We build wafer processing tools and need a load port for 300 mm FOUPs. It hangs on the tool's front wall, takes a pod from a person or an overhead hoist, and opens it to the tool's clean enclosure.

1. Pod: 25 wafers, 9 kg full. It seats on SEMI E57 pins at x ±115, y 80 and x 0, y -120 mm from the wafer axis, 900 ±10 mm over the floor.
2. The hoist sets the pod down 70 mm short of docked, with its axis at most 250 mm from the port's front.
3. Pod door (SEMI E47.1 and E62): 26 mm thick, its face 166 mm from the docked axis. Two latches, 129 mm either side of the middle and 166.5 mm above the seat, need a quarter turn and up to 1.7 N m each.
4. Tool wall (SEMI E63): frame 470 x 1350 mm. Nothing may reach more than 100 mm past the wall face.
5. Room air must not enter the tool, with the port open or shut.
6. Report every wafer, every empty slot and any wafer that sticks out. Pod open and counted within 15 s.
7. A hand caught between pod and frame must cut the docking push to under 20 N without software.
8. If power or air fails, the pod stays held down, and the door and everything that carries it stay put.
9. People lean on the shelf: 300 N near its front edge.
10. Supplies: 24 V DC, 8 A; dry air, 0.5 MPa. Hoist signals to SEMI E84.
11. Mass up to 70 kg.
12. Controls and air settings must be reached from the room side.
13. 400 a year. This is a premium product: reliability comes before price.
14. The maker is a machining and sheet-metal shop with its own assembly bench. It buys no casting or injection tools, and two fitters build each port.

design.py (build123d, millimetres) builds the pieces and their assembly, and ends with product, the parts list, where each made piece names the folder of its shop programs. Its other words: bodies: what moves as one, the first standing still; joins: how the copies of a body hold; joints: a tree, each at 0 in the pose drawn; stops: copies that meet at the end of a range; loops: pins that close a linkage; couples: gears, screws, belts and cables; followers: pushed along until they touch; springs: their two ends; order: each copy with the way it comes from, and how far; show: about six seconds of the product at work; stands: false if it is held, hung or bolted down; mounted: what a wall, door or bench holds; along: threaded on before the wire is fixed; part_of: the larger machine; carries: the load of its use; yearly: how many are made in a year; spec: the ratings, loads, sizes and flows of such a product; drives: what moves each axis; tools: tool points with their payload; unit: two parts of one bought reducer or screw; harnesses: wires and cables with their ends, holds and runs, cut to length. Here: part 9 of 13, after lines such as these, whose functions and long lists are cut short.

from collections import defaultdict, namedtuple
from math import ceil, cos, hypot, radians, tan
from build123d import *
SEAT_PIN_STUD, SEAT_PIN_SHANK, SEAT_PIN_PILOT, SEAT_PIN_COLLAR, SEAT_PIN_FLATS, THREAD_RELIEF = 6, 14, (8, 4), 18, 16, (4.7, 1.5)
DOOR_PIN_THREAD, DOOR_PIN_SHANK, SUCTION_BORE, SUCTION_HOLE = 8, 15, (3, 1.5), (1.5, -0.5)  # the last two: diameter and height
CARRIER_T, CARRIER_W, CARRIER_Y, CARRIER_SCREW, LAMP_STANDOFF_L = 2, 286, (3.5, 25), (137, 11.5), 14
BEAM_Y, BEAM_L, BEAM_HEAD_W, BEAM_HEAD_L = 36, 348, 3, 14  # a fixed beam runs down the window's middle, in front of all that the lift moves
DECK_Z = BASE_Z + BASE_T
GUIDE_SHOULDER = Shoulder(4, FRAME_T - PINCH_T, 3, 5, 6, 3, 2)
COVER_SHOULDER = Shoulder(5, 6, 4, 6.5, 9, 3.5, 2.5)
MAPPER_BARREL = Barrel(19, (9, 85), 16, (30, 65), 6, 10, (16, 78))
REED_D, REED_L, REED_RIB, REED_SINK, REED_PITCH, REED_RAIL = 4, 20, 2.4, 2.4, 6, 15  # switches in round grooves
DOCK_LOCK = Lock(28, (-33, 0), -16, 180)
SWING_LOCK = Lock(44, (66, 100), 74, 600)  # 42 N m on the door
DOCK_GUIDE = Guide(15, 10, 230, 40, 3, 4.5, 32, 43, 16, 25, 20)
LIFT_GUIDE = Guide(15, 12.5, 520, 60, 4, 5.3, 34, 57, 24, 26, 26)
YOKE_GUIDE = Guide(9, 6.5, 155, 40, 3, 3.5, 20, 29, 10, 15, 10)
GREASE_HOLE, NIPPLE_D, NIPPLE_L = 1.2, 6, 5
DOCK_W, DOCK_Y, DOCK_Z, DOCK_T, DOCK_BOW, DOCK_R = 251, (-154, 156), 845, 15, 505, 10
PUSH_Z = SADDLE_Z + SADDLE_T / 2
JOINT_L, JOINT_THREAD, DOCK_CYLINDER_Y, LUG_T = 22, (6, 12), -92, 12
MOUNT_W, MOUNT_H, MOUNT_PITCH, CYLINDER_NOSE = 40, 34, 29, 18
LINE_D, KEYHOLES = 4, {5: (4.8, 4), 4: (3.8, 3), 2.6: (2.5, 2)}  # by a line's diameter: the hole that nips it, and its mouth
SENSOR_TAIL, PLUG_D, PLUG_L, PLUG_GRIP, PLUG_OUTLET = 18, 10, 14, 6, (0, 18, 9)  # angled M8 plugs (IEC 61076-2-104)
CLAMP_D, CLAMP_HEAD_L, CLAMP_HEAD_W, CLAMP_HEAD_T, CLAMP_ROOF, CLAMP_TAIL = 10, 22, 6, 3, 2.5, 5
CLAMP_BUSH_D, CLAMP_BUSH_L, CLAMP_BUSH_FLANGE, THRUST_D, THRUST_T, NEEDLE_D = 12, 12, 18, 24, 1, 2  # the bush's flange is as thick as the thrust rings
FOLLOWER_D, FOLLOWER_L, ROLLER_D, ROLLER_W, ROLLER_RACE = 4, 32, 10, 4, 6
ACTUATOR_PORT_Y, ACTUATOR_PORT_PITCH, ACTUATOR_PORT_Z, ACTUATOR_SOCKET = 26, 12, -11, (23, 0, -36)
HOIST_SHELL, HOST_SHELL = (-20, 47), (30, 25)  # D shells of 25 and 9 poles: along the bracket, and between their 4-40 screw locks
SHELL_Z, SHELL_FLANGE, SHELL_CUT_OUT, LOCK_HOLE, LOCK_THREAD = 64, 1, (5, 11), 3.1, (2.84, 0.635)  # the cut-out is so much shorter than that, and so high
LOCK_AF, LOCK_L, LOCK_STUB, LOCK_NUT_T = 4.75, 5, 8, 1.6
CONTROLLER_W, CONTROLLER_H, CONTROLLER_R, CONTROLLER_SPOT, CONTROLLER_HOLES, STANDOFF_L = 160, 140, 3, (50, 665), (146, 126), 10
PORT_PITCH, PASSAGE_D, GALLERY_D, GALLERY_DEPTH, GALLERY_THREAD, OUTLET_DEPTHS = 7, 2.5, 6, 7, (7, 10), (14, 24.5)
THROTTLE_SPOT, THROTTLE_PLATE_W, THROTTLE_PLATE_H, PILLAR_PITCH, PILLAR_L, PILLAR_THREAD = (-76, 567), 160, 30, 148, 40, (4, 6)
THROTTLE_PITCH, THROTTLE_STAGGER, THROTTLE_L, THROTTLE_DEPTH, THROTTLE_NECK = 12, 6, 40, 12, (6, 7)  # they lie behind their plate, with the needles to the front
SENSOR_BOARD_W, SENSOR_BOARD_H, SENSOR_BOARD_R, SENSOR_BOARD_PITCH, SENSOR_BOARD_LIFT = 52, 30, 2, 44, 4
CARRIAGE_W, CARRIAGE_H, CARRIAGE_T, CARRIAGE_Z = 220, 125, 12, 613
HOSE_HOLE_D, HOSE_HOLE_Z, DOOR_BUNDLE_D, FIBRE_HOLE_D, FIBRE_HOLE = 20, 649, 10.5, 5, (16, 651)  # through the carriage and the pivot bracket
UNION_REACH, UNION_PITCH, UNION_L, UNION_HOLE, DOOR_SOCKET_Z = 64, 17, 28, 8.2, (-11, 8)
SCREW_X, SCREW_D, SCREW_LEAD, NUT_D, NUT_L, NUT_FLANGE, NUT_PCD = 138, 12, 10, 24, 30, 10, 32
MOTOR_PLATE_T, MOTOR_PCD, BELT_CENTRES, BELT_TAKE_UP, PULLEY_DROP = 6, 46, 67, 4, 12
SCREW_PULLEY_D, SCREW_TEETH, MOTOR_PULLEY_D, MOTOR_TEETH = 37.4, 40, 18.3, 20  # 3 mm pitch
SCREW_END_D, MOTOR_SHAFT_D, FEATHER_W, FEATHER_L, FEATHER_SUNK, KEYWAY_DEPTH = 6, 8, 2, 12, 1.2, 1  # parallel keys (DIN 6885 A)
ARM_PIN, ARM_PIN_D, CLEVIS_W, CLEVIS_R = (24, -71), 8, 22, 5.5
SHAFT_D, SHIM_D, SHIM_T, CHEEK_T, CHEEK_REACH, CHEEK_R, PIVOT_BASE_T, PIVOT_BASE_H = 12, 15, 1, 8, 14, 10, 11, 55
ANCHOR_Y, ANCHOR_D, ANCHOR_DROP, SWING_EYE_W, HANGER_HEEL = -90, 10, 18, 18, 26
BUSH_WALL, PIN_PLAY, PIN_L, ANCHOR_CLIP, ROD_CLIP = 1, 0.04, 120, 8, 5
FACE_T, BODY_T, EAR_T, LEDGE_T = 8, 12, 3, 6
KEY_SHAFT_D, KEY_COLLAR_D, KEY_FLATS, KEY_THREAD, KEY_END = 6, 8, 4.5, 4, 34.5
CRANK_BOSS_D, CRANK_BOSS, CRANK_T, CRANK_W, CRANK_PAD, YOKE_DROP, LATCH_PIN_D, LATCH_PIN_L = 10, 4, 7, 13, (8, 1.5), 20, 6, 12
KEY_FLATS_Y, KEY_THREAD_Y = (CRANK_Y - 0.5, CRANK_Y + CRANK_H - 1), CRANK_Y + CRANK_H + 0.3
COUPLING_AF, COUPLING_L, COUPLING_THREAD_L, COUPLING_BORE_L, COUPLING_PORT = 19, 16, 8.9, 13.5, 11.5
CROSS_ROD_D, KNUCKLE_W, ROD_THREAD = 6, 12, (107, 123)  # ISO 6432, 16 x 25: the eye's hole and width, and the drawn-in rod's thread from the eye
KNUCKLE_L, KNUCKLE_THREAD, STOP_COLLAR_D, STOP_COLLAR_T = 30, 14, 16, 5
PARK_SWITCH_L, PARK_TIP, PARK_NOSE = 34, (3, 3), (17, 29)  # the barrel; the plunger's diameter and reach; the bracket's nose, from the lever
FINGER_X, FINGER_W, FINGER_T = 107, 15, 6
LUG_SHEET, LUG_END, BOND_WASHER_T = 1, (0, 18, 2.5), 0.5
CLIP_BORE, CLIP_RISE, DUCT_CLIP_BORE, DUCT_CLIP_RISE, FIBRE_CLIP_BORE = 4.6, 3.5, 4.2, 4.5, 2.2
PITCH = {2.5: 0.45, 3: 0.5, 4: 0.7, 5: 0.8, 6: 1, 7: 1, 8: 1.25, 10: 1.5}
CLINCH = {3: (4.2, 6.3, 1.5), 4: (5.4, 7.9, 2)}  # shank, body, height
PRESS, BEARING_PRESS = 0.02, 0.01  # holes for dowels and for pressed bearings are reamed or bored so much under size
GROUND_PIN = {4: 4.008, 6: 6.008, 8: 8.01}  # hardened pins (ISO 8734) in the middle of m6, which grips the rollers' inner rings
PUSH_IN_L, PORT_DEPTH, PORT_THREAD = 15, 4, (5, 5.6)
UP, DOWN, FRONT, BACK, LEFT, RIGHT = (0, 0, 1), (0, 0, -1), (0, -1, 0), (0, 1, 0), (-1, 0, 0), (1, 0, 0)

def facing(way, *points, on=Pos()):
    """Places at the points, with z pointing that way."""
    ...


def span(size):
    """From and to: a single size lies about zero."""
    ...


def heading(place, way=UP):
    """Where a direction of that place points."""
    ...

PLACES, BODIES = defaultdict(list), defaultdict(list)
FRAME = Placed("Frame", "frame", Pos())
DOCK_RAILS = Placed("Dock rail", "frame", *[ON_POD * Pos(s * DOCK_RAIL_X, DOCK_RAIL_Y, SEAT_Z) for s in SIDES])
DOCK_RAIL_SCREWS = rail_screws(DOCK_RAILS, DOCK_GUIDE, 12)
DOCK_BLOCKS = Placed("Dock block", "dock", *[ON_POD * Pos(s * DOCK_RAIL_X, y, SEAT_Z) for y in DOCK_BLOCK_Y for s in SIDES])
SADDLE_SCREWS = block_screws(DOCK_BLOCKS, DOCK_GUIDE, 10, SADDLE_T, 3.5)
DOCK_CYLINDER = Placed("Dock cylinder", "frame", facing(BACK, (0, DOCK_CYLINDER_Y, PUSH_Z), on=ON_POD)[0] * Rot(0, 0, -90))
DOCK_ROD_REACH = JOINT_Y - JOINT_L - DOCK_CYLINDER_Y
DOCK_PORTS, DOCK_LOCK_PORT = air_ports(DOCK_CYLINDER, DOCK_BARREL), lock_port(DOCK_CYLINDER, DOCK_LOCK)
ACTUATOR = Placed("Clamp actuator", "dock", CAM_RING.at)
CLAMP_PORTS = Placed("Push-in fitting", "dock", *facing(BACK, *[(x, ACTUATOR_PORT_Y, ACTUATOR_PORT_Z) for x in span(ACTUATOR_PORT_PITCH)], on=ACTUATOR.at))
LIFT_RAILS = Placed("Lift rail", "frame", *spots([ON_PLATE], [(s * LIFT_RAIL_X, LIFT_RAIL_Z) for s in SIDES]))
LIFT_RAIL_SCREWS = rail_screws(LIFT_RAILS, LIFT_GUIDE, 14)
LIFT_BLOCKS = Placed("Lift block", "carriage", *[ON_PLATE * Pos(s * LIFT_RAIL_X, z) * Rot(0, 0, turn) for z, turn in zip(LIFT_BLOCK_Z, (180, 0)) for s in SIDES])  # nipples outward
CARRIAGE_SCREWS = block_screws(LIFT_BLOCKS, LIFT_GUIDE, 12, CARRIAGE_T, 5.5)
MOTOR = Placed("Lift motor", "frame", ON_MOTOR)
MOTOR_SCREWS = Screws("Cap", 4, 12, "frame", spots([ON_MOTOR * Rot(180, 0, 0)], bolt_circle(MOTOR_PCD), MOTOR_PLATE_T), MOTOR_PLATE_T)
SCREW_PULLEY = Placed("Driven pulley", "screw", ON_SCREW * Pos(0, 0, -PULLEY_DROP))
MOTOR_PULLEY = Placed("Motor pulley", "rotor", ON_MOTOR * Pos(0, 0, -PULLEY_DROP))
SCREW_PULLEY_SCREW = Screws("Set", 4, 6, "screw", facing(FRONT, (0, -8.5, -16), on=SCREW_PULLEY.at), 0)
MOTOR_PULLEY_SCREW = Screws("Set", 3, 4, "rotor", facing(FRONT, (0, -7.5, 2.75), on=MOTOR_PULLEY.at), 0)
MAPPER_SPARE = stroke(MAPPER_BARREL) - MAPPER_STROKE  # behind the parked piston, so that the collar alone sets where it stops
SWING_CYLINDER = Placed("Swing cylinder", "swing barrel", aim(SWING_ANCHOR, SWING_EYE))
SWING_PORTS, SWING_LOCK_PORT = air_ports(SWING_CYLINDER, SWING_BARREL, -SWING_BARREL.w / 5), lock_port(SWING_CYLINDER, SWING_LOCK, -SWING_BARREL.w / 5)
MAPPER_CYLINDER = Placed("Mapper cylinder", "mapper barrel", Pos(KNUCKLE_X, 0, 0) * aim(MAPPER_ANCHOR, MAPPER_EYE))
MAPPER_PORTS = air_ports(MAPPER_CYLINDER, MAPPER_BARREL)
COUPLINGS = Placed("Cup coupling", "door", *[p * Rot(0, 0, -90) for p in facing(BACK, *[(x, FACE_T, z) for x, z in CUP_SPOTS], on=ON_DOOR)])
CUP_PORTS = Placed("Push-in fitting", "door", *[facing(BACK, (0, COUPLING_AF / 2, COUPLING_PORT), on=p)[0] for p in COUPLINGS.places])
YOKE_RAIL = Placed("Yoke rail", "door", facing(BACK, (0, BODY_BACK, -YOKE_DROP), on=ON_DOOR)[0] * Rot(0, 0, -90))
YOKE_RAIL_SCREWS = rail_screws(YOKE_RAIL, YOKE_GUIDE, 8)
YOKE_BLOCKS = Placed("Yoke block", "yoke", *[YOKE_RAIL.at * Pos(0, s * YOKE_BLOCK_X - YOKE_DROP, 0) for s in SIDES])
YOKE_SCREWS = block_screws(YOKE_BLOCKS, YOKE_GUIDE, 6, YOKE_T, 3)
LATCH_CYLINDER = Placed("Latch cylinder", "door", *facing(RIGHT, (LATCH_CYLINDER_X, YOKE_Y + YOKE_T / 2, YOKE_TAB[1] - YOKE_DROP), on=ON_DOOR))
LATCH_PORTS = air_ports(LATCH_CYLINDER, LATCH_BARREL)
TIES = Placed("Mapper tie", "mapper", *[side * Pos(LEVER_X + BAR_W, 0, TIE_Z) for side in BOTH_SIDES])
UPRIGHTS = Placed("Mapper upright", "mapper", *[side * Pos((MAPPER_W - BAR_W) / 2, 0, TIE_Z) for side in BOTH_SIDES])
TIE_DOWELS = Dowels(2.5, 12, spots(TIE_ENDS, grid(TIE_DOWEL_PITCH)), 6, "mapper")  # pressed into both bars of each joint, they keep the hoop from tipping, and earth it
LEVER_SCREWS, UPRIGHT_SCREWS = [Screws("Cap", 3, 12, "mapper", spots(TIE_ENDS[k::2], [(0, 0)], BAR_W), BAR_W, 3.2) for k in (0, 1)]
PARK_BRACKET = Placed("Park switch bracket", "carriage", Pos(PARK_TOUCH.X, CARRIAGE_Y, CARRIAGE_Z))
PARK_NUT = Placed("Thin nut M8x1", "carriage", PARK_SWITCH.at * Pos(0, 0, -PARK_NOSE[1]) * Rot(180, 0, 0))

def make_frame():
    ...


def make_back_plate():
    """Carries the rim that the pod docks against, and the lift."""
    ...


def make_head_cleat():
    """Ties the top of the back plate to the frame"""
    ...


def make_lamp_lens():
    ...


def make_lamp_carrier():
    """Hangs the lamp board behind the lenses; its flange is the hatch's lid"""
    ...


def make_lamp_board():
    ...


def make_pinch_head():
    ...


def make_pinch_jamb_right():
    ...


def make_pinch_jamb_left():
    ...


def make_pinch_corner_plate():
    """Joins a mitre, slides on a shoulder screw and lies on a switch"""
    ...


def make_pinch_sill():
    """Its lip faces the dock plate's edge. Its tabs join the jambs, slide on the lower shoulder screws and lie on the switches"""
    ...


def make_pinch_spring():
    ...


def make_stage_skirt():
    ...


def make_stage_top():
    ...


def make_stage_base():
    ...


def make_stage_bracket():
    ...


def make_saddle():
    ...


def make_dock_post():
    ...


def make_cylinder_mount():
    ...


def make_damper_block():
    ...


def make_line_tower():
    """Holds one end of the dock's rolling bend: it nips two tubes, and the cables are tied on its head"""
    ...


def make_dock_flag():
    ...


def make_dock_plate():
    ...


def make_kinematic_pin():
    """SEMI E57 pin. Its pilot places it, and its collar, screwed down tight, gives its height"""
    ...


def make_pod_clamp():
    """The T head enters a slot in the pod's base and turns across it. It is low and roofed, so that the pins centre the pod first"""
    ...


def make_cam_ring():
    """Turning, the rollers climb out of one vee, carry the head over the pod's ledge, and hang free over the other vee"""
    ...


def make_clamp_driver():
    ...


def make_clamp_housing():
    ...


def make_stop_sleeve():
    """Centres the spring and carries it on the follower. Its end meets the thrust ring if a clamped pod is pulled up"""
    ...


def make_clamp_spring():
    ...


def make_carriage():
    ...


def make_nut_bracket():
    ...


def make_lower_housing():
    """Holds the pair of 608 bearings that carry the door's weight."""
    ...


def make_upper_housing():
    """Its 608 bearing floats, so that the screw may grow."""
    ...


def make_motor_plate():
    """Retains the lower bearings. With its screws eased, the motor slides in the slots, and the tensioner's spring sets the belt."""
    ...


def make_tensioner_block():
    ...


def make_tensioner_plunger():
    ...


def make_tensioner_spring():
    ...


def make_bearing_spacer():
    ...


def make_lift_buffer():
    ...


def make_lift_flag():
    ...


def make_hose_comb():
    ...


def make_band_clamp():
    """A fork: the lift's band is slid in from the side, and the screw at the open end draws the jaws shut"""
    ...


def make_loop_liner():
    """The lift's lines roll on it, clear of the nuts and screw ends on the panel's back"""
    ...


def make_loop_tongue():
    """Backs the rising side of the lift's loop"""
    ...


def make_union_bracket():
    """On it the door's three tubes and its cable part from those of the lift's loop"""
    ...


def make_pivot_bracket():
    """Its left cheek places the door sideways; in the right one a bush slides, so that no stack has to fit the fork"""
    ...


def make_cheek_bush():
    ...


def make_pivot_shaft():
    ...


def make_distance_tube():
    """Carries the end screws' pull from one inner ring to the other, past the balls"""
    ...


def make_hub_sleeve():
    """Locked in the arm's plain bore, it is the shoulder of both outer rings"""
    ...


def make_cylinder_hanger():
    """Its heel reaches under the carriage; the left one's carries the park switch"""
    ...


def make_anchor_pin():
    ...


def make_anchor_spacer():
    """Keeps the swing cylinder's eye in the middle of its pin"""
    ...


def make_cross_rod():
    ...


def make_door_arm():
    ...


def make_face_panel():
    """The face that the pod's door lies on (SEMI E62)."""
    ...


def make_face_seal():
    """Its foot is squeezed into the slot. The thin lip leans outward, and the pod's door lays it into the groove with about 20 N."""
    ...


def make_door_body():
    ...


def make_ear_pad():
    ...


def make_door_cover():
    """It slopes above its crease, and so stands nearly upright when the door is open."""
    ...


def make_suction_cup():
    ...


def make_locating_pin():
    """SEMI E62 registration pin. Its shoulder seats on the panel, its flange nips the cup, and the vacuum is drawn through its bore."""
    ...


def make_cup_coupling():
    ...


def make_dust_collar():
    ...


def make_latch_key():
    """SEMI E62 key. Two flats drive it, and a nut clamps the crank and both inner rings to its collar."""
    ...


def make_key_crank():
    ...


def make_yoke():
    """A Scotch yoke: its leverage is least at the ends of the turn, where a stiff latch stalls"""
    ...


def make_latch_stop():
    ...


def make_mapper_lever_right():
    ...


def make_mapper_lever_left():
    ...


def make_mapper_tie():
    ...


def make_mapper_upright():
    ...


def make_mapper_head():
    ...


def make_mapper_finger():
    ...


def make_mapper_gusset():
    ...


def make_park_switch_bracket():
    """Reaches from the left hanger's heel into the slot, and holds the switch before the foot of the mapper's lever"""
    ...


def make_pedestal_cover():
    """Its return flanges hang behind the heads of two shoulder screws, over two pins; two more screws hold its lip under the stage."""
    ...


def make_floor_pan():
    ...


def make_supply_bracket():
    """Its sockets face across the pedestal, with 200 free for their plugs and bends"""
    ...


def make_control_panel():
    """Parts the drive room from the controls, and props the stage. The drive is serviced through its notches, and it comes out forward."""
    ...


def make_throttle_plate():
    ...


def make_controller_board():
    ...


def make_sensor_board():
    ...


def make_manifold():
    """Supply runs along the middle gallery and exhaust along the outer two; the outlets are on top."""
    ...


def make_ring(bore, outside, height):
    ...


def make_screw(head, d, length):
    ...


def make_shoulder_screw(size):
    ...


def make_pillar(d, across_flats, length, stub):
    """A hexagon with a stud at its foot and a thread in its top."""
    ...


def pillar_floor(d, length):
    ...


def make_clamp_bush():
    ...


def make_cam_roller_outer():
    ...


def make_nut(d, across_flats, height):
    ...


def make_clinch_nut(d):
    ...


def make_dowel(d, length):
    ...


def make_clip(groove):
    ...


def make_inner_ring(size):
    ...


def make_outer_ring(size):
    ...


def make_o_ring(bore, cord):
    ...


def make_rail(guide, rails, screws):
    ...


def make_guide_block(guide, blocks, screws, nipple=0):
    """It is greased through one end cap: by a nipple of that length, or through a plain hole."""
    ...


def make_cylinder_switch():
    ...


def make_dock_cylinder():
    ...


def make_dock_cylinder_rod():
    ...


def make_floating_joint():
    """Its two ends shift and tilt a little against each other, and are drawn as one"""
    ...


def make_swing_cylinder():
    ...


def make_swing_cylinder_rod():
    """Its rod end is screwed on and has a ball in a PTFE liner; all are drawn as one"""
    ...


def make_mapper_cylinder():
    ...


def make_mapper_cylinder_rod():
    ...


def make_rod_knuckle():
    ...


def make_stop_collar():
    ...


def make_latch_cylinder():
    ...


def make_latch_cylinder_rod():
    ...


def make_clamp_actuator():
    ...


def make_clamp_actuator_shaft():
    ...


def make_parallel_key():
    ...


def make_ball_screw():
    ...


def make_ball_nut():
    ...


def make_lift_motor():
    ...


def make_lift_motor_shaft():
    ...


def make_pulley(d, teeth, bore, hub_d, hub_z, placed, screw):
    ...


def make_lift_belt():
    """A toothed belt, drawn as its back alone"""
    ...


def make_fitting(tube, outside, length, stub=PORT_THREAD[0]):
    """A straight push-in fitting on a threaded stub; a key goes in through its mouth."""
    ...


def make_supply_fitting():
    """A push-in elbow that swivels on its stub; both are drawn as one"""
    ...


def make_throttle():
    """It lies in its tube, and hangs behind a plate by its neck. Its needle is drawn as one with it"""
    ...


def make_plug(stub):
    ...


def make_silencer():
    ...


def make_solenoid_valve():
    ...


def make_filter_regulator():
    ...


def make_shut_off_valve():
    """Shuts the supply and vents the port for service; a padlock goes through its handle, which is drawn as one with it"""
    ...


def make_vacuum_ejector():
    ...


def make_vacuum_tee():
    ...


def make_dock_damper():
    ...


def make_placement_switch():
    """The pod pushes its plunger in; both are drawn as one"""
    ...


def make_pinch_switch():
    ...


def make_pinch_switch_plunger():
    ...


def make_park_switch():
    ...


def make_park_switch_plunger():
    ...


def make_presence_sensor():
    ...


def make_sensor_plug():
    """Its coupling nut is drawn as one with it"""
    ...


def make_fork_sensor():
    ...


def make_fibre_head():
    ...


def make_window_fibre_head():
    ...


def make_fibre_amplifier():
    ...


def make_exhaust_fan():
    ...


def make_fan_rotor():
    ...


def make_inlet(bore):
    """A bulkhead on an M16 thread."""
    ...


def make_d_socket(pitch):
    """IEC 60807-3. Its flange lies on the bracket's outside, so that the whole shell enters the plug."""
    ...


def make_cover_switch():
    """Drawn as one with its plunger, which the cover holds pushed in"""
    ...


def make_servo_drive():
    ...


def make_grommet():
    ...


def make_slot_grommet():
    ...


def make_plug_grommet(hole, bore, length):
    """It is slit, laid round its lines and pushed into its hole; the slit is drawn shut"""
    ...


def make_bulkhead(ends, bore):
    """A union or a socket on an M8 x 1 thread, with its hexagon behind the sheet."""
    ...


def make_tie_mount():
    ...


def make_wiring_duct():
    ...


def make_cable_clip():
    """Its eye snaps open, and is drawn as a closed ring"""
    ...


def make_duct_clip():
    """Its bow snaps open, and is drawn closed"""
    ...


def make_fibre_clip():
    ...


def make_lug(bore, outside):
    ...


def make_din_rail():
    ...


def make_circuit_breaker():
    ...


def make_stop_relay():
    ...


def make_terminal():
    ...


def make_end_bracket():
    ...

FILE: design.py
# ---------------------------------------------------------------- Assembly


def copies(name, piece):
    return [place * piece for place in PLACES[name]]


if __name__ == "__main__":
    assembly = Compound(children=[
        *copies("Frame", make_frame()),  # Frame
        *copies("Back plate", make_back_plate()),  # Back plate
        *copies("Head cleat", make_head_cleat()),  # Head cleat
        *copies("Lamp lens", make_lamp_lens()),  # Lamp lens
        *copies("Lamp carrier", make_lamp_carrier()),  # Lamp carrier
        *copies("Standoff M3x14", make_ring(3, CLINCH[3][0], LAMP_STANDOFF_L)),  # Standoff M3x14
        *copies("Lamp board", make_lamp_board()),  # Lamp board
        *copies("Nut M10", make_nut(10, 16, 8.4)),  # Nut M10
        *copies("Duct clip", make_duct_clip()),  # Duct clip
        *copies("Window fibre head", make_window_fibre_head()),  # Window fibre head
        *copies("Pinch head", make_pinch_head()),  # Pinch head
        *copies("Pinch jamb left", make_pinch_jamb_left()),  # Pinch jamb left
        *copies("Pinch jamb right", make_pinch_jamb_right()),  # Pinch jamb right
        *copies("Pinch corner plate", make_pinch_corner_plate()),  # Pinch corner plate
        *copies("Pinch sill", make_pinch_sill()),  # Pinch sill
        *copies("Shoulder screw", make_shoulder_screw(GUIDE_SHOULDER)),  # Shoulder screw
        *copies("Pinch spring", make_pinch_spring()),  # Pinch spring
        *copies("Pinch switch", make_pinch_switch()),  # Pinch switch
        *copies("Pinch switch plunger", make_pinch_switch_plunger()),  # Pinch switch plunger
        *copies("Stage bracket", make_stage_bracket()),  # Stage bracket
        *copies("Stage base", make_stage_base()),  # Stage base
        *copies("Stage skirt", make_stage_skirt()),  # Stage skirt
        *copies("Stage top", make_stage_top()),  # Stage top
        *copies("Dock rail", make_rail(DOCK_GUIDE, DOCK_RAILS, DOCK_RAIL_SCREWS)),  # Dock rail
        *copies("Dock block", make_guide_block(DOCK_GUIDE, DOCK_BLOCKS, SADDLE_SCREWS)),  # Dock block
        *copies("Saddle", make_saddle()),  # Saddle
        *copies("Dock post", make_dock_post()),  # Dock post
        *copies("Floating joint", make_floating_joint()),  # Floating joint
        *copies("Dock cylinder", make_dock_cylinder()),  # Dock cylinder
        *copies("Dock cylinder rod", make_dock_cylinder_rod()),  # Dock cylinder rod
        *copies("Thin nut M6", make_nut(6, 10, 3)),  # Thin nut M6
        *copies("Cylinder mount", make_cylinder_mount()),  # Cylinder mount
        *copies("Dock damper", make_dock_damper()),  # Dock damper
        *copies("Damper block", make_damper_block()),  # Damper block
        *copies("Thin nut M8x1", make_nut(8, 13, 4)),  # Thin nut M8x1
        *copies("Dock flag", make_dock_flag()),  # Dock flag
        *copies("Line tower", make_line_tower()),  # Line tower
        *copies("Grommet", make_grommet()),  # Grommet
        *copies("Cable clip", make_cable_clip()),  # Cable clip
        *copies("Fork sensor", make_fork_sensor()),  # Fork sensor
        *copies("Push-in fitting", make_fitting(4, 7.8, PUSH_IN_L)),  # Push-in fitting
        *copies("Dock plate", make_dock_plate()),  # Dock plate
        *copies("Kinematic pin", make_kinematic_pin()),  # Kinematic pin
        *copies("Placement switch", make_placement_switch()),  # Placement switch
        *copies("Presence sensor", make_presence_sensor()),  # Presence sensor
        *copies("Sensor plug", make_sensor_plug()),  # Sensor plug
        *copies("Cam ring", make_cam_ring()),  # Cam ring
        *copies("Pod clamp", make_pod_clamp()),  # Pod clamp
        *copies("Clamp bush", make_clamp_bush()),  # Clamp bush
        *copies("Thrust ring", make_ring(CLAMP_D + 0.1, THRUST_D, THRUST_T)),  # Thrust ring
        *copies("Needle cage", make_ring(CLAMP_D + 0.1, THRUST_D, NEEDLE_D)),  # Needle cage
        *copies("Stop sleeve", make_stop_sleeve()),  # Stop sleeve
        *copies("Dowel 4x32", make_dowel(GROUND_PIN[FOLLOWER_D], FOLLOWER_L)),  # Dowel 4x32
        *copies("Cam roller inner", make_ring(FOLLOWER_D, ROLLER_RACE, ROLLER_W)),  # Cam roller inner
        *copies("Cam roller outer", make_cam_roller_outer()),  # Cam roller outer
        *copies("Clamp housing", make_clamp_housing()),  # Clamp housing
        *copies("Clamp actuator", make_clamp_actuator()),  # Clamp actuator
        *copies("Clamp actuator shaft", make_clamp_actuator_shaft()),  # Clamp actuator shaft
        *copies("Clamp driver", make_clamp_driver()),  # Clamp driver
        *copies("Clamp spring", make_clamp_spring()),  # Clamp spring
        *copies("Lift rail", make_rail(LIFT_GUIDE, LIFT_RAILS, LIFT_RAIL_SCREWS)),  # Lift rail
        *copies("Dowel 4x10", make_dowel(4, 10)),  # Dowel 4x10
        *copies("Lift block", make_guide_block(LIFT_GUIDE, LIFT_BLOCKS, CARRIAGE_SCREWS, NIPPLE_L)),  # Lift block
        *copies("Carriage", make_carriage()),  # Carriage
        *copies("Ball screw", make_ball_screw()),  # Ball screw
        *copies("Ball nut", make_ball_nut()),  # Ball nut
        *copies("Nut bracket", make_nut_bracket()),  # Nut bracket
        *copies("Lower housing", make_lower_housing()),  # Lower housing
        *copies("Upper housing", make_upper_housing()),  # Upper housing
        *copies("Lift buffer", make_lift_buffer()),  # Lift buffer
        *copies("Bearing 608 inner", make_inner_ring("608")),  # Bearing 608 inner
        *copies("Bearing 608 outer", make_outer_ring("608")),  # Bearing 608 outer
        *copies("Motor plate", make_motor_plate()),  # Motor plate
        *copies("Bearing spacer", make_bearing_spacer()),  # Bearing spacer
        *copies("Bearing lock nut", make_nut(8, 13, 5.5)),  # Bearing lock nut
        *copies("Lift motor", make_lift_motor()),  # Lift motor
        *copies("Lift motor shaft", make_lift_motor_shaft()),  # Lift motor shaft
        *copies("Driven pulley", make_pulley(SCREW_PULLEY_D, SCREW_TEETH, SCREW_END_D, 18, (-20, -12), SCREW_PULLEY, SCREW_PULLEY_SCREW)),  # Driven pulley
        *copies("Motor pulley", make_pulley(MOTOR_PULLEY_D, MOTOR_TEETH, MOTOR_SHAFT_D, 15, (0, 5.5), MOTOR_PULLEY, MOTOR_PULLEY_SCREW)),  # Motor pulley
        *copies("Parallel key", make_parallel_key()),  # Parallel key
        *copies("Lift belt", make_lift_belt()),  # Lift belt
        *copies("Tensioner block", make_tensioner_block()),  # Tensioner block
        *copies("Tensioner plunger", make_tensioner_plunger()),  # Tensioner plunger
        *copies("Tensioner spring", make_tensioner_spring()),  # Tensioner spring
        *copies("Lift flag", make_lift_flag()),  # Lift flag
        *copies("Hose comb", make_hose_comb()),  # Hose comb
        *copies("Band clamp", make_band_clamp()),  # Band clamp
        *copies("Loop liner", make_loop_liner()),  # Loop liner
        *copies("Loop tongue", make_loop_tongue()),  # Loop tongue
        *copies("Slot grommet", make_slot_grommet()),  # Slot grommet
        *copies("Union bracket", make_union_bracket()),  # Union bracket
        *copies("Bulkhead union", make_bulkhead(UNION_L, LINE_D)),  # Bulkhead union
        *copies("Door socket", make_bulkhead(DOOR_SOCKET_Z, 5)),  # Door socket
        *copies("Split grommet", make_plug_grommet(HOSE_HOLE_D, DOOR_BUNDLE_D, CARRIAGE_T)),  # Split grommet
        *copies("Fibre grommet", make_plug_grommet(FIBRE_HOLE_D, FIBRE_CLIP_BORE, CARRIAGE_T)),  # Fibre grommet
        *copies("Tie mount", make_tie_mount()),  # Tie mount
        *copies("Fibre amplifier", make_fibre_amplifier()),  # Fibre amplifier
        *copies("Sensor board", make_sensor_board()),  # Sensor board
        *copies("Board spacer", make_ring(3.2, 6, SENSOR_BOARD_LIFT)),  # Board spacer
        *copies("Pivot bracket", make_pivot_bracket()),  # Pivot bracket
        *copies("Pivot shaft", make_pivot_shaft()),  # Pivot shaft
        *copies("Cheek bush", make_cheek_bush()),  # Cheek bush
        *copies("Distance tube", make_distance_tube()),  # Distance tube
        *copies("Hub sleeve", make_hub_sleeve()),  # Hub sleeve
        *copies("Shim ring", make_ring(12.1, SHIM_D, SHIM_T)),  # Shim ring
        *copies("End washer", make_ring(5.3, 15, 1.2)),  # End washer
        *copies("Bearing 6801 inner", make_inner_ring("6801")),  # Bearing 6801 inner
        *copies("Bearing 6801 outer", make_outer_ring("6801")),  # Bearing 6801 outer
        *copies("Cylinder hanger", make_cylinder_hanger()),  # Cylinder hanger
        *copies("Swing cylinder", make_swing_cylinder()),  # Swing cylinder
        *copies("Swing cylinder rod", make_swing_cylinder_rod()),  # Swing cylinder rod
        *copies("Mapper cylinder", make_mapper_cylinder()),  # Mapper cylinder
        *copies("Mapper cylinder rod", make_mapper_cylinder_rod()),  # Mapper cylinder rod
        *copies("Rod knuckle", make_rod_knuckle()),  # Rod knuckle
        *copies("Stop collar", make_stop_collar()),  # Stop collar
        *copies("Cylinder switch", make_cylinder_switch()),  # Cylinder switch
        *copies("Anchor bush", make_ring(ANCHOR_D, ANCHOR_D + 2 * BUSH_WALL + PRESS, SWING_EYE_W)),  # Anchor bush
        *copies("Knuckle bush", make_ring(CROSS_ROD_D, CROSS_ROD_D + 2 * BUSH_WALL + PRESS, KNUCKLE_W)),  # Knuckle bush
        *copies("Anchor pin", make_anchor_pin()),  # Anchor pin
        *copies("Anchor spacer", make_anchor_spacer()),  # Anchor spacer
        *copies("Cross rod", make_cross_rod()),  # Cross rod
        *copies("E-clip 8", make_clip(8)),  # E-clip 8
        *copies("E-clip 5", make_clip(5)),  # E-clip 5
        *copies("Door arm", make_door_arm()),  # Door arm
        *copies("Dowel 8x35", make_dowel(GROUND_PIN[ARM_PIN_D], 35)),  # Dowel 8x35
        *copies("Face panel", make_face_panel()),  # Face panel
        *copies("Door body", make_door_body()),  # Door body
        *copies("Face seal", make_face_seal()),  # Face seal
        *copies("Ear pad", make_ear_pad()),  # Ear pad
        *copies("Door cover", make_door_cover()),  # Door cover
        *copies("Suction cup", make_suction_cup()),  # Suction cup
        *copies("Locating pin", make_locating_pin()),  # Locating pin
        *copies("Cup coupling", make_cup_coupling()),  # Cup coupling
        *copies("O-ring 11x1.5", make_o_ring(11, 1.5)),  # O-ring 11x1.5
        *copies("Vacuum tee", make_vacuum_tee()),  # Vacuum tee
        *copies("Dust collar", make_dust_collar()),  # Dust collar
        *copies("Latch key", make_latch_key()),  # Latch key
        *copies("Key crank", make_key_crank()),  # Key crank
        *copies("Washer M4", make_ring(4.3, 9, 0.8)),  # Washer M4
        *copies("Nut M4", make_nut(4, 7, 3.2)),  # Nut M4
        *copies("Bearing 626 inner", make_inner_ring("626")),  # Bearing 626 inner
        *copies("Bearing 626 outer", make_outer_ring("626")),  # Bearing 626 outer
        *copies("Bearing 686 inner", make_inner_ring("686")),  # Bearing 686 inner
        *copies("Bearing 686 outer", make_outer_ring("686")),  # Bearing 686 outer
        *copies("Yoke rail", make_rail(YOKE_GUIDE, YOKE_RAIL, YOKE_RAIL_SCREWS)),  # Yoke rail
        *copies("Yoke block", make_guide_block(YOKE_GUIDE, YOKE_BLOCKS, YOKE_SCREWS)),  # Yoke block
        *copies("Yoke", make_yoke()),  # Yoke
        *copies("Dowel 6x12", make_dowel(GROUND_PIN[LATCH_PIN_D], LATCH_PIN_L)),  # Dowel 6x12
        *copies("Latch cylinder", make_latch_cylinder()),  # Latch cylinder
        *copies("Latch cylinder rod", make_latch_cylinder_rod()),  # Latch cylinder rod
        *copies("Latch stop", make_latch_stop()),  # Latch stop
        *copies("Thin nut M4", make_nut(4, 7, 2)),  # Thin nut M4
        *copies("Mapper lever left", make_mapper_lever_left()),  # Mapper lever left
        *copies("Mapper lever right", make_mapper_lever_right()),  # Mapper lever right
        *copies("Mapper tie", make_mapper_tie()),  # Mapper tie
        *copies("Mapper upright", make_mapper_upright()),  # Mapper upright
        *copies("Mapper head", make_mapper_head()),  # Mapper head
        *copies("Mapper finger", make_mapper_finger()),  # Mapper finger
        *copies("Fibre head", make_fibre_head()),  # Fibre head
        *copies("Fibre clip", make_fibre_clip()),  # Fibre clip
        *copies("Mapper gusset", make_mapper_gusset()),  # Mapper gusset
        *copies("Dowel 2.5x12", make_dowel(2.5, 12)),  # Dowel 2.5x12
        *copies("Park switch bracket", make_park_switch_bracket()),  # Park switch bracket
        *copies("Park switch", make_park_switch()),  # Park switch
        *copies("Park switch plunger", make_park_switch_plunger()),  # Park switch plunger
        *copies("Flush stud M3x20", make_dowel(3, 20)),  # Flush stud M3x20
        *copies("Nut M3", make_nut(3, 5.5, 2.4)),  # Nut M3
        *copies("Pedestal cover", make_pedestal_cover()),  # Pedestal cover
        *copies("Dowel 5x16", make_dowel(5, 16)),  # Dowel 5x16
        *copies("Cover shoulder screw", make_shoulder_screw(COVER_SHOULDER)),  # Cover shoulder screw
        *copies("Floor pan", make_floor_pan()),  # Floor pan
        *copies("Exhaust fan", make_exhaust_fan()),  # Exhaust fan
        *copies("Fan rotor", make_fan_rotor()),  # Fan rotor
        *copies("Supply bracket", make_supply_bracket()),  # Supply bracket
        *copies("Air inlet", make_inlet(6)),  # Air inlet
        *copies("Power inlet", make_inlet(7)),  # Power inlet
        *copies("Panel nut M16", make_nut(16, 22, 5)),  # Panel nut M16
        *copies("Hoist socket", make_d_socket(HOIST_SHELL[1])),  # Hoist socket
        *copies("Host socket", make_d_socket(HOST_SHELL[1])),  # Host socket
        *copies("Screw lock", make_pillar(LOCK_THREAD[0], LOCK_AF, LOCK_L, LOCK_STUB)),  # Screw lock
        *copies("Screw lock nut", make_nut(LOCK_THREAD[0], LOCK_AF, LOCK_NUT_T)),  # Screw lock nut
        *copies("Cover switch", make_cover_switch()),  # Cover switch
        *copies("Control panel", make_control_panel()),  # Control panel
        *copies("Clinch nut M4", make_clinch_nut(4)),  # Clinch nut M4
        *copies("Clinch nut M3", make_clinch_nut(3)),  # Clinch nut M3
        *copies("Controller board", make_controller_board()),  # Controller board
        *copies("Standoff M3x10", make_ring(3, CLINCH[3][0], STANDOFF_L)),  # Standoff M3x10
        *copies("Servo drive", make_servo_drive()),  # Servo drive
        *copies("DIN rail", make_din_rail()),  # DIN rail
        *copies("Circuit breaker", make_circuit_breaker()),  # Circuit breaker
        *copies("Stop relay", make_stop_relay()),  # Stop relay
        *copies("Terminal", make_terminal()),  # Terminal
        *copies("Earth terminal", make_terminal()),  # Earth terminal
        *copies("End bracket", make_end_bracket()),  # End bracket
        *copies("Wiring duct", make_wiring_duct()),  # Wiring duct
        *copies("Earth lug", make_lug(5.3, 10)),  # Earth lug
        *copies("Bond lug", make_lug(3.2, 7)),  # Bond lug
        *copies("Bond washer", make_ring(3.2, 6, BOND_WASHER_T)),  # Bond washer
        *copies("Serrated washer", make_ring(5.3, 10, 1)),  # Serrated washer
        *copies("Filter regulator", make_filter_regulator()),  # Filter regulator
        *copies("Shut-off valve", make_shut_off_valve()),  # Shut-off valve
        *copies("Manifold", make_manifold()),  # Manifold
        *copies("Solenoid valve", make_solenoid_valve()),  # Solenoid valve
        *copies("Ejector valve", make_solenoid_valve()),  # Ejector valve
        *copies("Balancing valve", make_solenoid_valve()),  # Balancing valve
        *copies("Lock valve", make_solenoid_valve()),  # Lock valve
        *copies("Supply fitting", make_supply_fitting()),  # Supply fitting
        *copies("Throttle plate", make_throttle_plate()),  # Throttle plate
        *copies("Pillar", make_pillar(PILLAR_THREAD[0], 7, PILLAR_L, PILLAR_THREAD[1])),  # Pillar
        *copies("Vacuum ejector", make_vacuum_ejector()),  # Vacuum ejector
        *copies("Latch reducer", make_throttle()),  # Latch reducer
        *copies("Exhaust throttle", make_throttle()),  # Exhaust throttle
        *copies("Port plug", make_plug(PORT_THREAD[0])),  # Port plug
        *copies("Gallery plug", make_plug(GALLERY_THREAD[0])),  # Gallery plug
        *copies("Silencer", make_silencer()),  # Silencer
        *copies("Button screw M3x6", make_screw("Button", 3, 6)),  # Button screw M3x6
        *copies("Button screw M3x8", make_screw("Button", 3, 8)),  # Button screw M3x8
        *copies("Button screw M4x6", make_screw("Button", 4, 6)),  # Button screw M4x6
        *copies("Button screw M4x8", make_screw("Button", 4, 8)),  # Button screw M4x8
        *copies("Button screw M4x10", make_screw("Button", 4, 10)),  # Button screw M4x10
        *copies("Button thread lock screw M4x10", make_screw("Button", 4, 10)),  # Button thread lock screw M4x10
        *copies("Button screw M5x10", make_screw("Button", 5, 10)),  # Button screw M5x10
        *copies("Cap screw M2.5x8", make_screw("Cap", 2.5, 8)),  # Cap screw M2.5x8
        *copies("Cap screw M2.5x12", make_screw("Cap", 2.5, 12)),  # Cap screw M2.5x12
        *copies("Cap screw M2.5x30", make_screw("Cap", 2.5, 30)),  # Cap screw M2.5x30
        *copies("Cap screw M3x6", make_screw("Cap", 3, 6)),  # Cap screw M3x6
        *copies("Cap screw M3x8", make_screw("Cap", 3, 8)),  # Cap screw M3x8
        *copies("Cap screw M3x10", make_screw("Cap", 3, 10)),  # Cap screw M3x10
        *copies("Cap screw M3x12", make_screw("Cap", 3, 12)),  # Cap screw M3x12
        *copies("Cap screw M3x16", make_screw("Cap", 3, 16)),  # Cap screw M3x16
        *copies("Cap screw M3x20", make_screw("Cap", 3, 20)),  # Cap screw M3x20
        *copies("Cap thread lock screw M3x20", make_screw("Cap", 3, 20)),  # Cap thread lock screw M3x20
        *copies("Cap screw M4x12", make_screw("Cap", 4, 12)),  # Cap screw M4x12
        *copies("Cap screw M4x14", make_screw("Cap", 4, 14)),  # Cap screw M4x14
        *copies("Cap screw M4x16", make_screw("Cap", 4, 16)),  # Cap screw M4x16
        *copies("Cap screw M4x20", make_screw("Cap", 4, 20)),  # Cap screw M4x20
        *copies("Cap screw M4x30", make_screw("Cap", 4, 30)),  # Cap screw M4x30
        *copies("Cap screw M4x35", make_screw("Cap", 4, 35)),  # Cap screw M4x35
        *copies("Cap screw M4x40", make_screw("Cap", 4, 40)),  # Cap screw M4x40
        *copies("Cap screw M4x45", make_screw("Cap", 4, 45)),  # Cap screw M4x45
        *copies("Cap screw M4x55", make_screw("Cap", 4, 55)),  # Cap screw M4x55
        *copies("Cap screw M5x12", make_screw("Cap", 5, 12)),  # Cap screw M5x12
        *copies("Cap screw M5x20", make_screw("Cap", 5, 20)),  # Cap screw M5x20
        *copies("Cap screw M5x30", make_screw("Cap", 5, 30)),  # Cap screw M5x30
        *copies("Cap screw M5x50", make_screw("Cap", 5, 50)),  # Cap screw M5x50
        *copies("Cap screw M6x16", make_screw("Cap", 6, 16)),  # Cap screw M6x16
        *copies("Cap screw M6x30", make_screw("Cap", 6, 30)),  # Cap screw M6x30
        *copies("Countersunk screw M4x12", make_screw("Countersunk", 4, 12)),  # Countersunk screw M4x12
        *copies("Countersunk screw M5x20", make_screw("Countersunk", 5, 20)),  # Countersunk screw M5x20
        *copies("Countersunk screw M5x25", make_screw("Countersunk", 5, 25)),  # Countersunk screw M5x25
        *copies("Hexagon screw M10x130", make_screw("Hexagon", 10, 130)),  # Hexagon screw M10x130
        *copies("Set screw M3x4", make_screw("Set", 3, 4)),  # Set screw M3x4
        *copies("Set screw M4x6", make_screw("Set", 4, 6)),  # Set screw M4x6
        *copies("Set screw M4x8", make_screw("Set", 4, 8)),  # Set screw M4x8
        *copies("Set screw M4x12", make_screw("Set", 4, 12)),  # Set screw M4x12
    ])


# ---------------------------------------------------------------- Product

ALUMINIUM, SHEET, EXTRUSION = "aluminium 6061-T6", "aluminium 5052-H32", "aluminium 6063-T6"
STAINLESS, HARD_STAINLESS, TOUGH_STAINLESS = "stainless steel 303", "stainless steel 440C", "stainless steel 17-4PH"
DARK, ANODISED, BRIGHT, BLACK = "#474745 anodised aluminium", "anodised aluminium", "stainless steel", "black plastic"
DARK_PAINT = "#474745 paint"
CLEANROOM = {"material": "stainless steel 304", "finish": BRIGHT}  # screws and nuts are A2; set screws, and all on moving parts, the motor and the fan, get thread locker


def made(material, finish, *names, **more):
    return {name: {"folder": name.lower().replace(" ", "_"), "material": material, "finish": finish, **more} for name in names}


def bought(what, material, finish, grams, *threads):
    return {"bought": what, "material": material, "finish": finish, "grams": grams, "threads": threads}


def thread(male, d, z, pitch=None, at=Pos()):
    return {"male": male, "d": d, "pitch": pitch or PITCH[d], "from": (at * Pos(0, 0, z[0])).position, "to": (at * Pos(0, 0, z[1])).position}


def shoulder_screw(size, grams):
    return bought(f"shoulder screw {size.d} x {size.length}, thread M{size.thread}", STAINLESS, BRIGHT, grams, thread(True, size.thread, (0, -size.reach)))


def pillar_threads(d, length, stub, pitch=None):
    return thread(True, d, (0, -stub), pitch), thread(False, d, (length, pillar_floor(d, length)), pitch)


def threads_for(piece, screws):
    """The tapped holes of a bought unit's first copy."""
    return [thread(False, screws.d, (0, -screws.tap_depth), at=mouth) for mouth in piece.local(screws.mouths[: len(screws) // len(piece)])]


def port_threads(piece, *sets):
    return [thread(False, 5, (0, -PORT_DEPTH - 1.2), at=mouth) for fittings in sets for mouth in piece.local(fittings.places)]


def joined(how, firsts, seconds):
    """Joins copy to copy, or all to one."""
    return [[first, seconds[k * len(seconds) // len(firsts)], how] for k, first in enumerate(firsts)]


def joint(name, kind, on, moves, at, axis, **more):
    return {"name": name, "type": kind, "on": on, "moves": moves, "at": at.position, "axis": axis, **more}


def seated_springs(springs, coil, pushed):
    """Each spring stands on its own body and pushes the other."""
    return [{"copy": name, "from": [springs.body, place.position], "to": [pushed, (place * Pos(0, 0, coil.fitted)).position]} for name, place in zip(springs, springs.places)]


def put(names, way, travel):
    return {"put": list(names), "from": way, "travel": travel}


def put_along(placed, way, travel):
    """Each copy comes along that direction of its own place: one step for each direction."""
    steps = defaultdict(list)
    for name, place in zip(placed, placed.places):
        steps[tuple(round(v, 6) for v in heading(place, way))].append(name)
    return [put(names, direction, travel) for direction, names in steps.items()]


def screw_in(*sets):
    return [step for screws in sets for step in put_along(screws, UP, screws.length + screws.sunk + 2)]


def bond(*sets):
    return [step for lugs in sets for step in (*put_along(lugs.washers, UP, 20), *put_along(lugs, UP, 20), *screw_in(lugs.screws))]


def mount_ties(*sets):
    return [step for mounts in sets for step in (*put_along(mounts, UP, 25), *screw_in(mounts.screws))]


def mapper_side(k, lever, way):
    """A tie takes its four dowels, and the upright and the lever are pressed onto them."""
    dowels, other = TIE_DOWELS[4 * k : 4 * k + 4], tuple(-v for v in way)
    ends = [put(names, side, 16) for side, *pieces in ((other, dowels[:2], lever, [LEVER_SCREWS[k]]), (way, dowels[2:], [UPRIGHTS[k]], [UPRIGHT_SCREWS[k]])) for names in pieces]
    return group(TIES[k], put([TIES[k]], UP, 10), *ends)


def group(name, *steps):
    return {"group": name, "steps": steps}


PORT_STUB, GALLERY_STUB = [thread(True, d, (0, -PORT_DEPTH)) for d, _ in (PORT_THREAD, GALLERY_THREAD)]

THROTTLE_STUB = thread(True, THROTTLE_NECK[0], (0, THROTTLE_NECK[1]))
DOCK_GUIDE_NAME, LIFT_GUIDE_NAME, YOKE_GUIDE_NAME = [f"linear ball guide, size {g.w}, rail {g.length} long with two blocks" for g in (DOCK_GUIDE, LIFT_GUIDE, YOKE_GUIDE)]
DOCK_CYLINDER_NAME = f"round air cylinder 16 x 75, double acting, nose M16 x 1.5, with spring-applied rod lock, {DOCK_LOCK.holds} N both ways"
SWING_CYLINDER_NAME = f"compact air cylinder 32 x 15 with magnetic piston, rear eye, rod end and spring-applied rod lock, {SWING_LOCK.holds} N both ways"
MAPPER_CYLINDER_NAME = "air cylinder ISO 6432, 16 x 25, with magnetic piston, grooved rail and rear eye"
LATCH_CYLINDER_NAME = "flat air cylinder 25 x 45 with oval magnetic piston and clevis"
ACTUATOR_NAME = "pneumatic double-vane rotary actuator, size 20, 90 degrees, with flange and two switches on an M8 plug"
BALL_SCREW_NAME = f"ball screw {SCREW_D} x {SCREW_LEAD} with flanged nut and machined ends"
MOTOR_NAME = "servo motor 24 V 100 W, 0.32 N m, 3000 rpm, 40 flange, with keyway, brake and encoder"
FAN_NAME = "axial fan 80 x 25 with brushless motor, 24 V 2 W"
ROLLER_NAME = f"crowned track roller {FOLLOWER_D} x {ROLLER_D} x {ROLLER_W}, ball bearing with shields"
WORKING_PINS = {"4x32": 3.1, "6x12": 2.6, "8x35": 13.5}  # size and grams
PINCH_SWITCH_NAME = "miniature plunger switch with flange, normally closed, 24 V 0.1 A"
PARK_SWITCH_NAME = "precision plunger switch M8 x 1 with cable, normally open, pretravel 0.3, repeating to 0.005, 24 V 20 mA"

PIECES = {
    **made(ALUMINIUM, DARK, "Frame", "Back plate", "Dock plate", "Face panel"),
    **made(ALUMINIUM, DARK, "Door body", "Door arm", "Pivot bracket", "Carriage", "Cylinder hanger"),
    **made(ALUMINIUM, DARK, "Mapper lever left", "Mapper lever right", "Mapper tie", "Mapper upright", "Mapper head", "Mapper finger"),
    **made(ALUMINIUM, ANODISED, "Head cleat", "Stage bracket", "Stage base", "Saddle", "Dock post", "Cylinder mount", "Clamp housing"),
    **made(ALUMINIUM, ANODISED, "Damper block", threads=[thread(False, 8, span(LUG_T), 1, facing(FRONT, (0, 0, PUSH_Z - DECK_Z))[0])]),
    **made(ALUMINIUM, DARK, "Park switch bracket", threads=[thread(False, 8, (0, PARK_NOSE[0] - PARK_NOSE[1]), 1, *PARK_BRACKET.local(PARK_NUT.places))]),
    **made(ALUMINIUM, ANODISED, "Nut bracket", "Lower housing", "Upper housing", "Motor plate", "Tensioner block", "Hub sleeve", "Latch stop", "Manifold"),
    **made(EXTRUSION, DARK, "Pinch head", "Pinch jamb left", "Pinch jamb right"),
    **made(SHEET, DARK_PAINT, "Stage skirt", "Stage top", "Pedestal cover", "Floor pan", "Control panel"),
    **made(SHEET, DARK, "Door cover", "Mapper gusset", "Lamp carrier", "Pinch sill", "Throttle plate", "Loop tongue"),
    **made("stainless steel 304", BRIGHT, "Dock flag", "Lift flag", "Yoke", "Pinch corner plate", "Supply bracket", "Union bracket", "Distance tube"),
    **made(STAINLESS, BRIGHT, "Pivot shaft", "Cheek bush", "Bearing spacer", "Clamp driver", "Stop sleeve", "Tensioner plunger"),
    **made(STAINLESS, BRIGHT, "Locating pin", threads=[thread(True, DOOR_PIN_THREAD, (1 - FACE_T, -DOOR_PIN_SHANK))]),
    **made(STAINLESS, BRIGHT, "Cup coupling", threads=[thread(False, DOOR_PIN_THREAD, (0, COUPLING_THREAD_L)), port_threads(COUPLINGS, CUP_PORTS)[0]]),
    **made(HARD_STAINLESS, BRIGHT, "Kinematic pin", threads=[thread(True, SEAT_PIN_STUD, (-SEAT_PIN_PILOT[1] - THREAD_RELIEF[1], -SEAT_PIN_SHANK))]),
    **made(HARD_STAINLESS, BRIGHT, "Cam ring", "Anchor pin", "Cross rod"),
    **made(TOUGH_STAINLESS, BRIGHT, "Pod clamp", "Key crank"),  # these and the keys are cut from bar that is bought aged (H1150)
    **made(TOUGH_STAINLESS, BRIGHT, "Latch key", threads=[thread(True, KEY_THREAD, (KEY_THREAD_Y, KEY_END))]),
    **made("stainless steel 304", BRIGHT, "Clamp spring", "Pinch spring", "Tensioner spring"),
    **made("acetal (POM)", BLACK, "Dust collar", "Hose comb", "Band clamp", "Loop liner", "Line tower", "Anchor spacer"),
    **made("PC", "#545452 plastic", "Lamp lens"),  # smoked, so that the lamps shine through
    **made("rubber FKM", "black rubber", "Face seal"),
    **made("rubber FKM", "#474745 rubber", "Suction cup"),
    **made("rubber PU", "black rubber", "Lift buffer", "Ear pad"),
    **made("FR4", "green plastic", "Lamp board", "Controller board", "Sensor board"),
    "Dock rail": bought(DOCK_GUIDE_NAME, HARD_STAINLESS, BRIGHT, 245),
    "Dock block": bought(DOCK_GUIDE_NAME, HARD_STAINLESS, BRIGHT, 60, *threads_for(DOCK_BLOCKS, SADDLE_SCREWS)),
    "Lift rail": bought(LIFT_GUIDE_NAME, HARD_STAINLESS, BRIGHT, 650),
    "Lift block": bought(LIFT_GUIDE_NAME, HARD_STAINLESS, BRIGHT, 150, *threads_for(LIFT_BLOCKS, CARRIAGE_SCREWS)),
    "Yoke rail": bought(YOKE_GUIDE_NAME, HARD_STAINLESS, BRIGHT, 59),
    "Yoke block": bought(YOKE_GUIDE_NAME, HARD_STAINLESS, BRIGHT, 16, *threads_for(YOKE_BLOCKS, YOKE_SCREWS)),
    "Dock cylinder": bought(DOCK_CYLINDER_NAME, ALUMINIUM, BRIGHT, 135, thread(True, 16, (0, CYLINDER_NOSE), 1.5), *port_threads(DOCK_CYLINDER, DOCK_PORTS, DOCK_LOCK_PORT)),
    "Dock cylinder rod": bought(DOCK_CYLINDER_NAME, STAINLESS, "chrome", 43, thread(True, 6, (DOCK_ROD_REACH - 6, DOCK_ROD_REACH + 8))),
    "Floating joint": bought("floating joint M6", STAINLESS, BRIGHT, 25, thread(True, 6, (0, -10)), thread(False, 6, (JOINT_L, JOINT_L - 9))),
    "Swing cylinder": bought(SWING_CYLINDER_NAME, ALUMINIUM, DARK, 430, *port_threads(SWING_CYLINDER, SWING_PORTS, SWING_LOCK_PORT)),
    "Swing cylinder rod": bought(SWING_CYLINDER_NAME, STAINLESS, "chrome", 170),
    "Mapper cylinder": bought(MAPPER_CYLINDER_NAME, ALUMINIUM, BRIGHT, 55, *port_threads(MAPPER_CYLINDER, MAPPER_PORTS)),
    "Mapper cylinder rod": bought(MAPPER_CYLINDER_NAME, STAINLESS, "chrome", 28, thread(True, 6, ROD_THREAD, at=Pos(0, 0, MAPPER_SPARE))),
    "Rod knuckle": bought(f"single knuckle joint M6, eye {CROSS_ROD_D + 2 * BUSH_WALL}", STAINLESS, BRIGHT, 30, thread(False, 6, (0, KNUCKLE_THREAD))),
    "Stop collar": bought(f"slit clamp collar {MAPPER_BARREL.rod} x {STOP_COLLAR_D} x {STOP_COLLAR_T}, with its screw", STAINLESS, BRIGHT, 6),
    "Latch cylinder": bought(LATCH_CYLINDER_NAME, ALUMINIUM, ANODISED, 170, *port_threads(LATCH_CYLINDER, LATCH_PORTS)),
    "Latch cylinder rod": bought(LATCH_CYLINDER_NAME, STAINLESS, "chrome", 52),
    "Clamp actuator": bought(ACTUATOR_NAME, ALUMINIUM, ANODISED, 165, *port_threads(ACTUATOR, CLAMP_PORTS), thread(True, 8, (0, -PLUG_GRIP - 1), 1, *facing(RIGHT, ACTUATOR_SOCKET))),
    "Clamp actuator shaft": bought(ACTUATOR_NAME, STAINLESS, BRIGHT, 15),
    "Cam roller inner": bought(ROLLER_NAME, HARD_STAINLESS, BRIGHT, 0.4),
    "Cam roller outer": bought(ROLLER_NAME, HARD_STAINLESS, BRIGHT, 1.1),
    "Clamp bush": bought(f"dry-running polymer flanged bush {CLAMP_D} x {CLAMP_BUSH_D} x {CLAMP_BUSH_L}", "PEEK", BLACK, 0.7),
    "Thrust ring": bought(f"hardened thrust washer AS 1024, {CLAMP_D} x {THRUST_D} x {THRUST_T}", "bearing steel 100Cr6", "steel", 3),
    "Needle cage": bought(f"axial needle roller ring AXK 1024, {CLAMP_D} x {THRUST_D} x {NEEDLE_D}", "bearing steel 100Cr6", "steel", 3),
    "Ball screw": bought(BALL_SCREW_NAME, "hardened shaft steel", "steel", 400, thread(True, 8, (-4, -PULLEY_DROP), 1)),
    "Ball nut": bought(BALL_SCREW_NAME, "hardened shaft steel", "steel", 160),
    "Lift motor": bought(MOTOR_NAME, ALUMINIUM, "black paint", 620, *threads_for(MOTOR, MOTOR_SCREWS)),
    "Lift motor shaft": bought(MOTOR_NAME, "steel C45", "steel", 110),
    "Driven pulley": bought(f"timing pulley 3M, {SCREW_TEETH} teeth, bore {SCREW_END_D} with keyway", ALUMINIUM, ANODISED, 38, thread(False, 4, (0.5, -5.5), at=SCREW_PULLEY.local(SCREW_PULLEY_SCREW.faces)[0])),
    "Motor pulley": bought(f"timing pulley 3M, {MOTOR_TEETH} teeth, bore {MOTOR_SHAFT_D} with keyway", ALUMINIUM, ANODISED, 9, thread(False, 3, (0, -3.5), at=MOTOR_PULLEY.local(MOTOR_PULLEY_SCREW.faces)[0])),
    "Parallel key": bought(f"parallel key {FEATHER_W} x {FEATHER_W} x {FEATHER_L} (DIN 6885 A)", "steel C45", "steel", 0.4),
    "Lift belt": bought("timing belt 225-3M-9", "rubber PU", "black rubber", 5),
    "Exhaust fan": bought(FAN_NAME, "PBT-GF30 V0", BLACK, 55),
    "Fan rotor": bought(FAN_NAME, "PBT-GF30 V0", BLACK, 30),
    "Dock damper": bought("shock absorber M8 x 1 with stop face", STAINLESS, BRIGHT, 12, thread(True, 8, (-2, -40), 1)),
    "Placement switch": bought("plunger switch M8 x 1 with plug, 24 V 20 mA", STAINLESS, BRIGHT, 10, thread(True, 8, (DOCK_T, -SENSOR_TAIL), 1)),
    "Presence sensor": bought("diffuse optical sensor M8 x 1 with plug, 24 V 20 mA", STAINLESS, BRIGHT, 10, thread(True, 8, (DOCK_T, -SENSOR_TAIL), 1)),
    "Sensor plug": bought("angled cable connector M8, 4 poles, 30 V 3 A", "PBT-GF30", BLACK, 6, thread(False, 8, (-PLUG_GRIP, 0), 1)),
    "Pinch switch": bought(PINCH_SWITCH_NAME, "PBT-GF30", BLACK, 1.2),
    "Pinch switch plunger": bought(PINCH_SWITCH_NAME, "acetal (POM)", "red plastic", 0.1),
    "Park switch": bought(PARK_SWITCH_NAME, STAINLESS, BRIGHT, 11, thread(True, 8, (-PARK_TIP[1], -PARK_TIP[1] - PARK_SWITCH_L), 1)),
    "Park switch plunger": bought(PARK_SWITCH_NAME, HARD_STAINLESS, BRIGHT, 1),
    "Cylinder switch": bought(f"magnetic cylinder switch 24 V 10 mA, with its clamp for a round groove of {REED_D}", "PBT-GF30", BLACK, 1),
    "Shoulder screw": shoulder_screw(GUIDE_SHOULDER, 2),
    "Cover shoulder screw": shoulder_screw(COVER_SHOULDER, 3),
    "Board spacer": bought(f"plain spacer 3.2 x 6 x {SENSOR_BOARD_LIFT}", "brass C360", "nickel", 0.7),
    "Fork sensor": bought("slotted optical sensor, gap 5, 24 V 15 mA", "PBT-GF30", BLACK, 3),
    "Fibre head": bought("through-beam optical fibre head M3", STAINLESS, BRIGHT, 1, thread(True, 3, span(FINGER_W))),
    "Window fibre head": bought(f"through-beam optical fibre head with lens, {BEAM_HEAD_W} square, range 1 m", STAINLESS, BRIGHT, 1),
    "Fibre amplifier": bought("two-channel fibre amplifier, 24 V 2 W", "PC", BLACK, 45),
    "Push-in fitting": bought("push-in fitting M5, tube 4, with inside hexagon", STAINLESS, BRIGHT, 4, PORT_STUB),
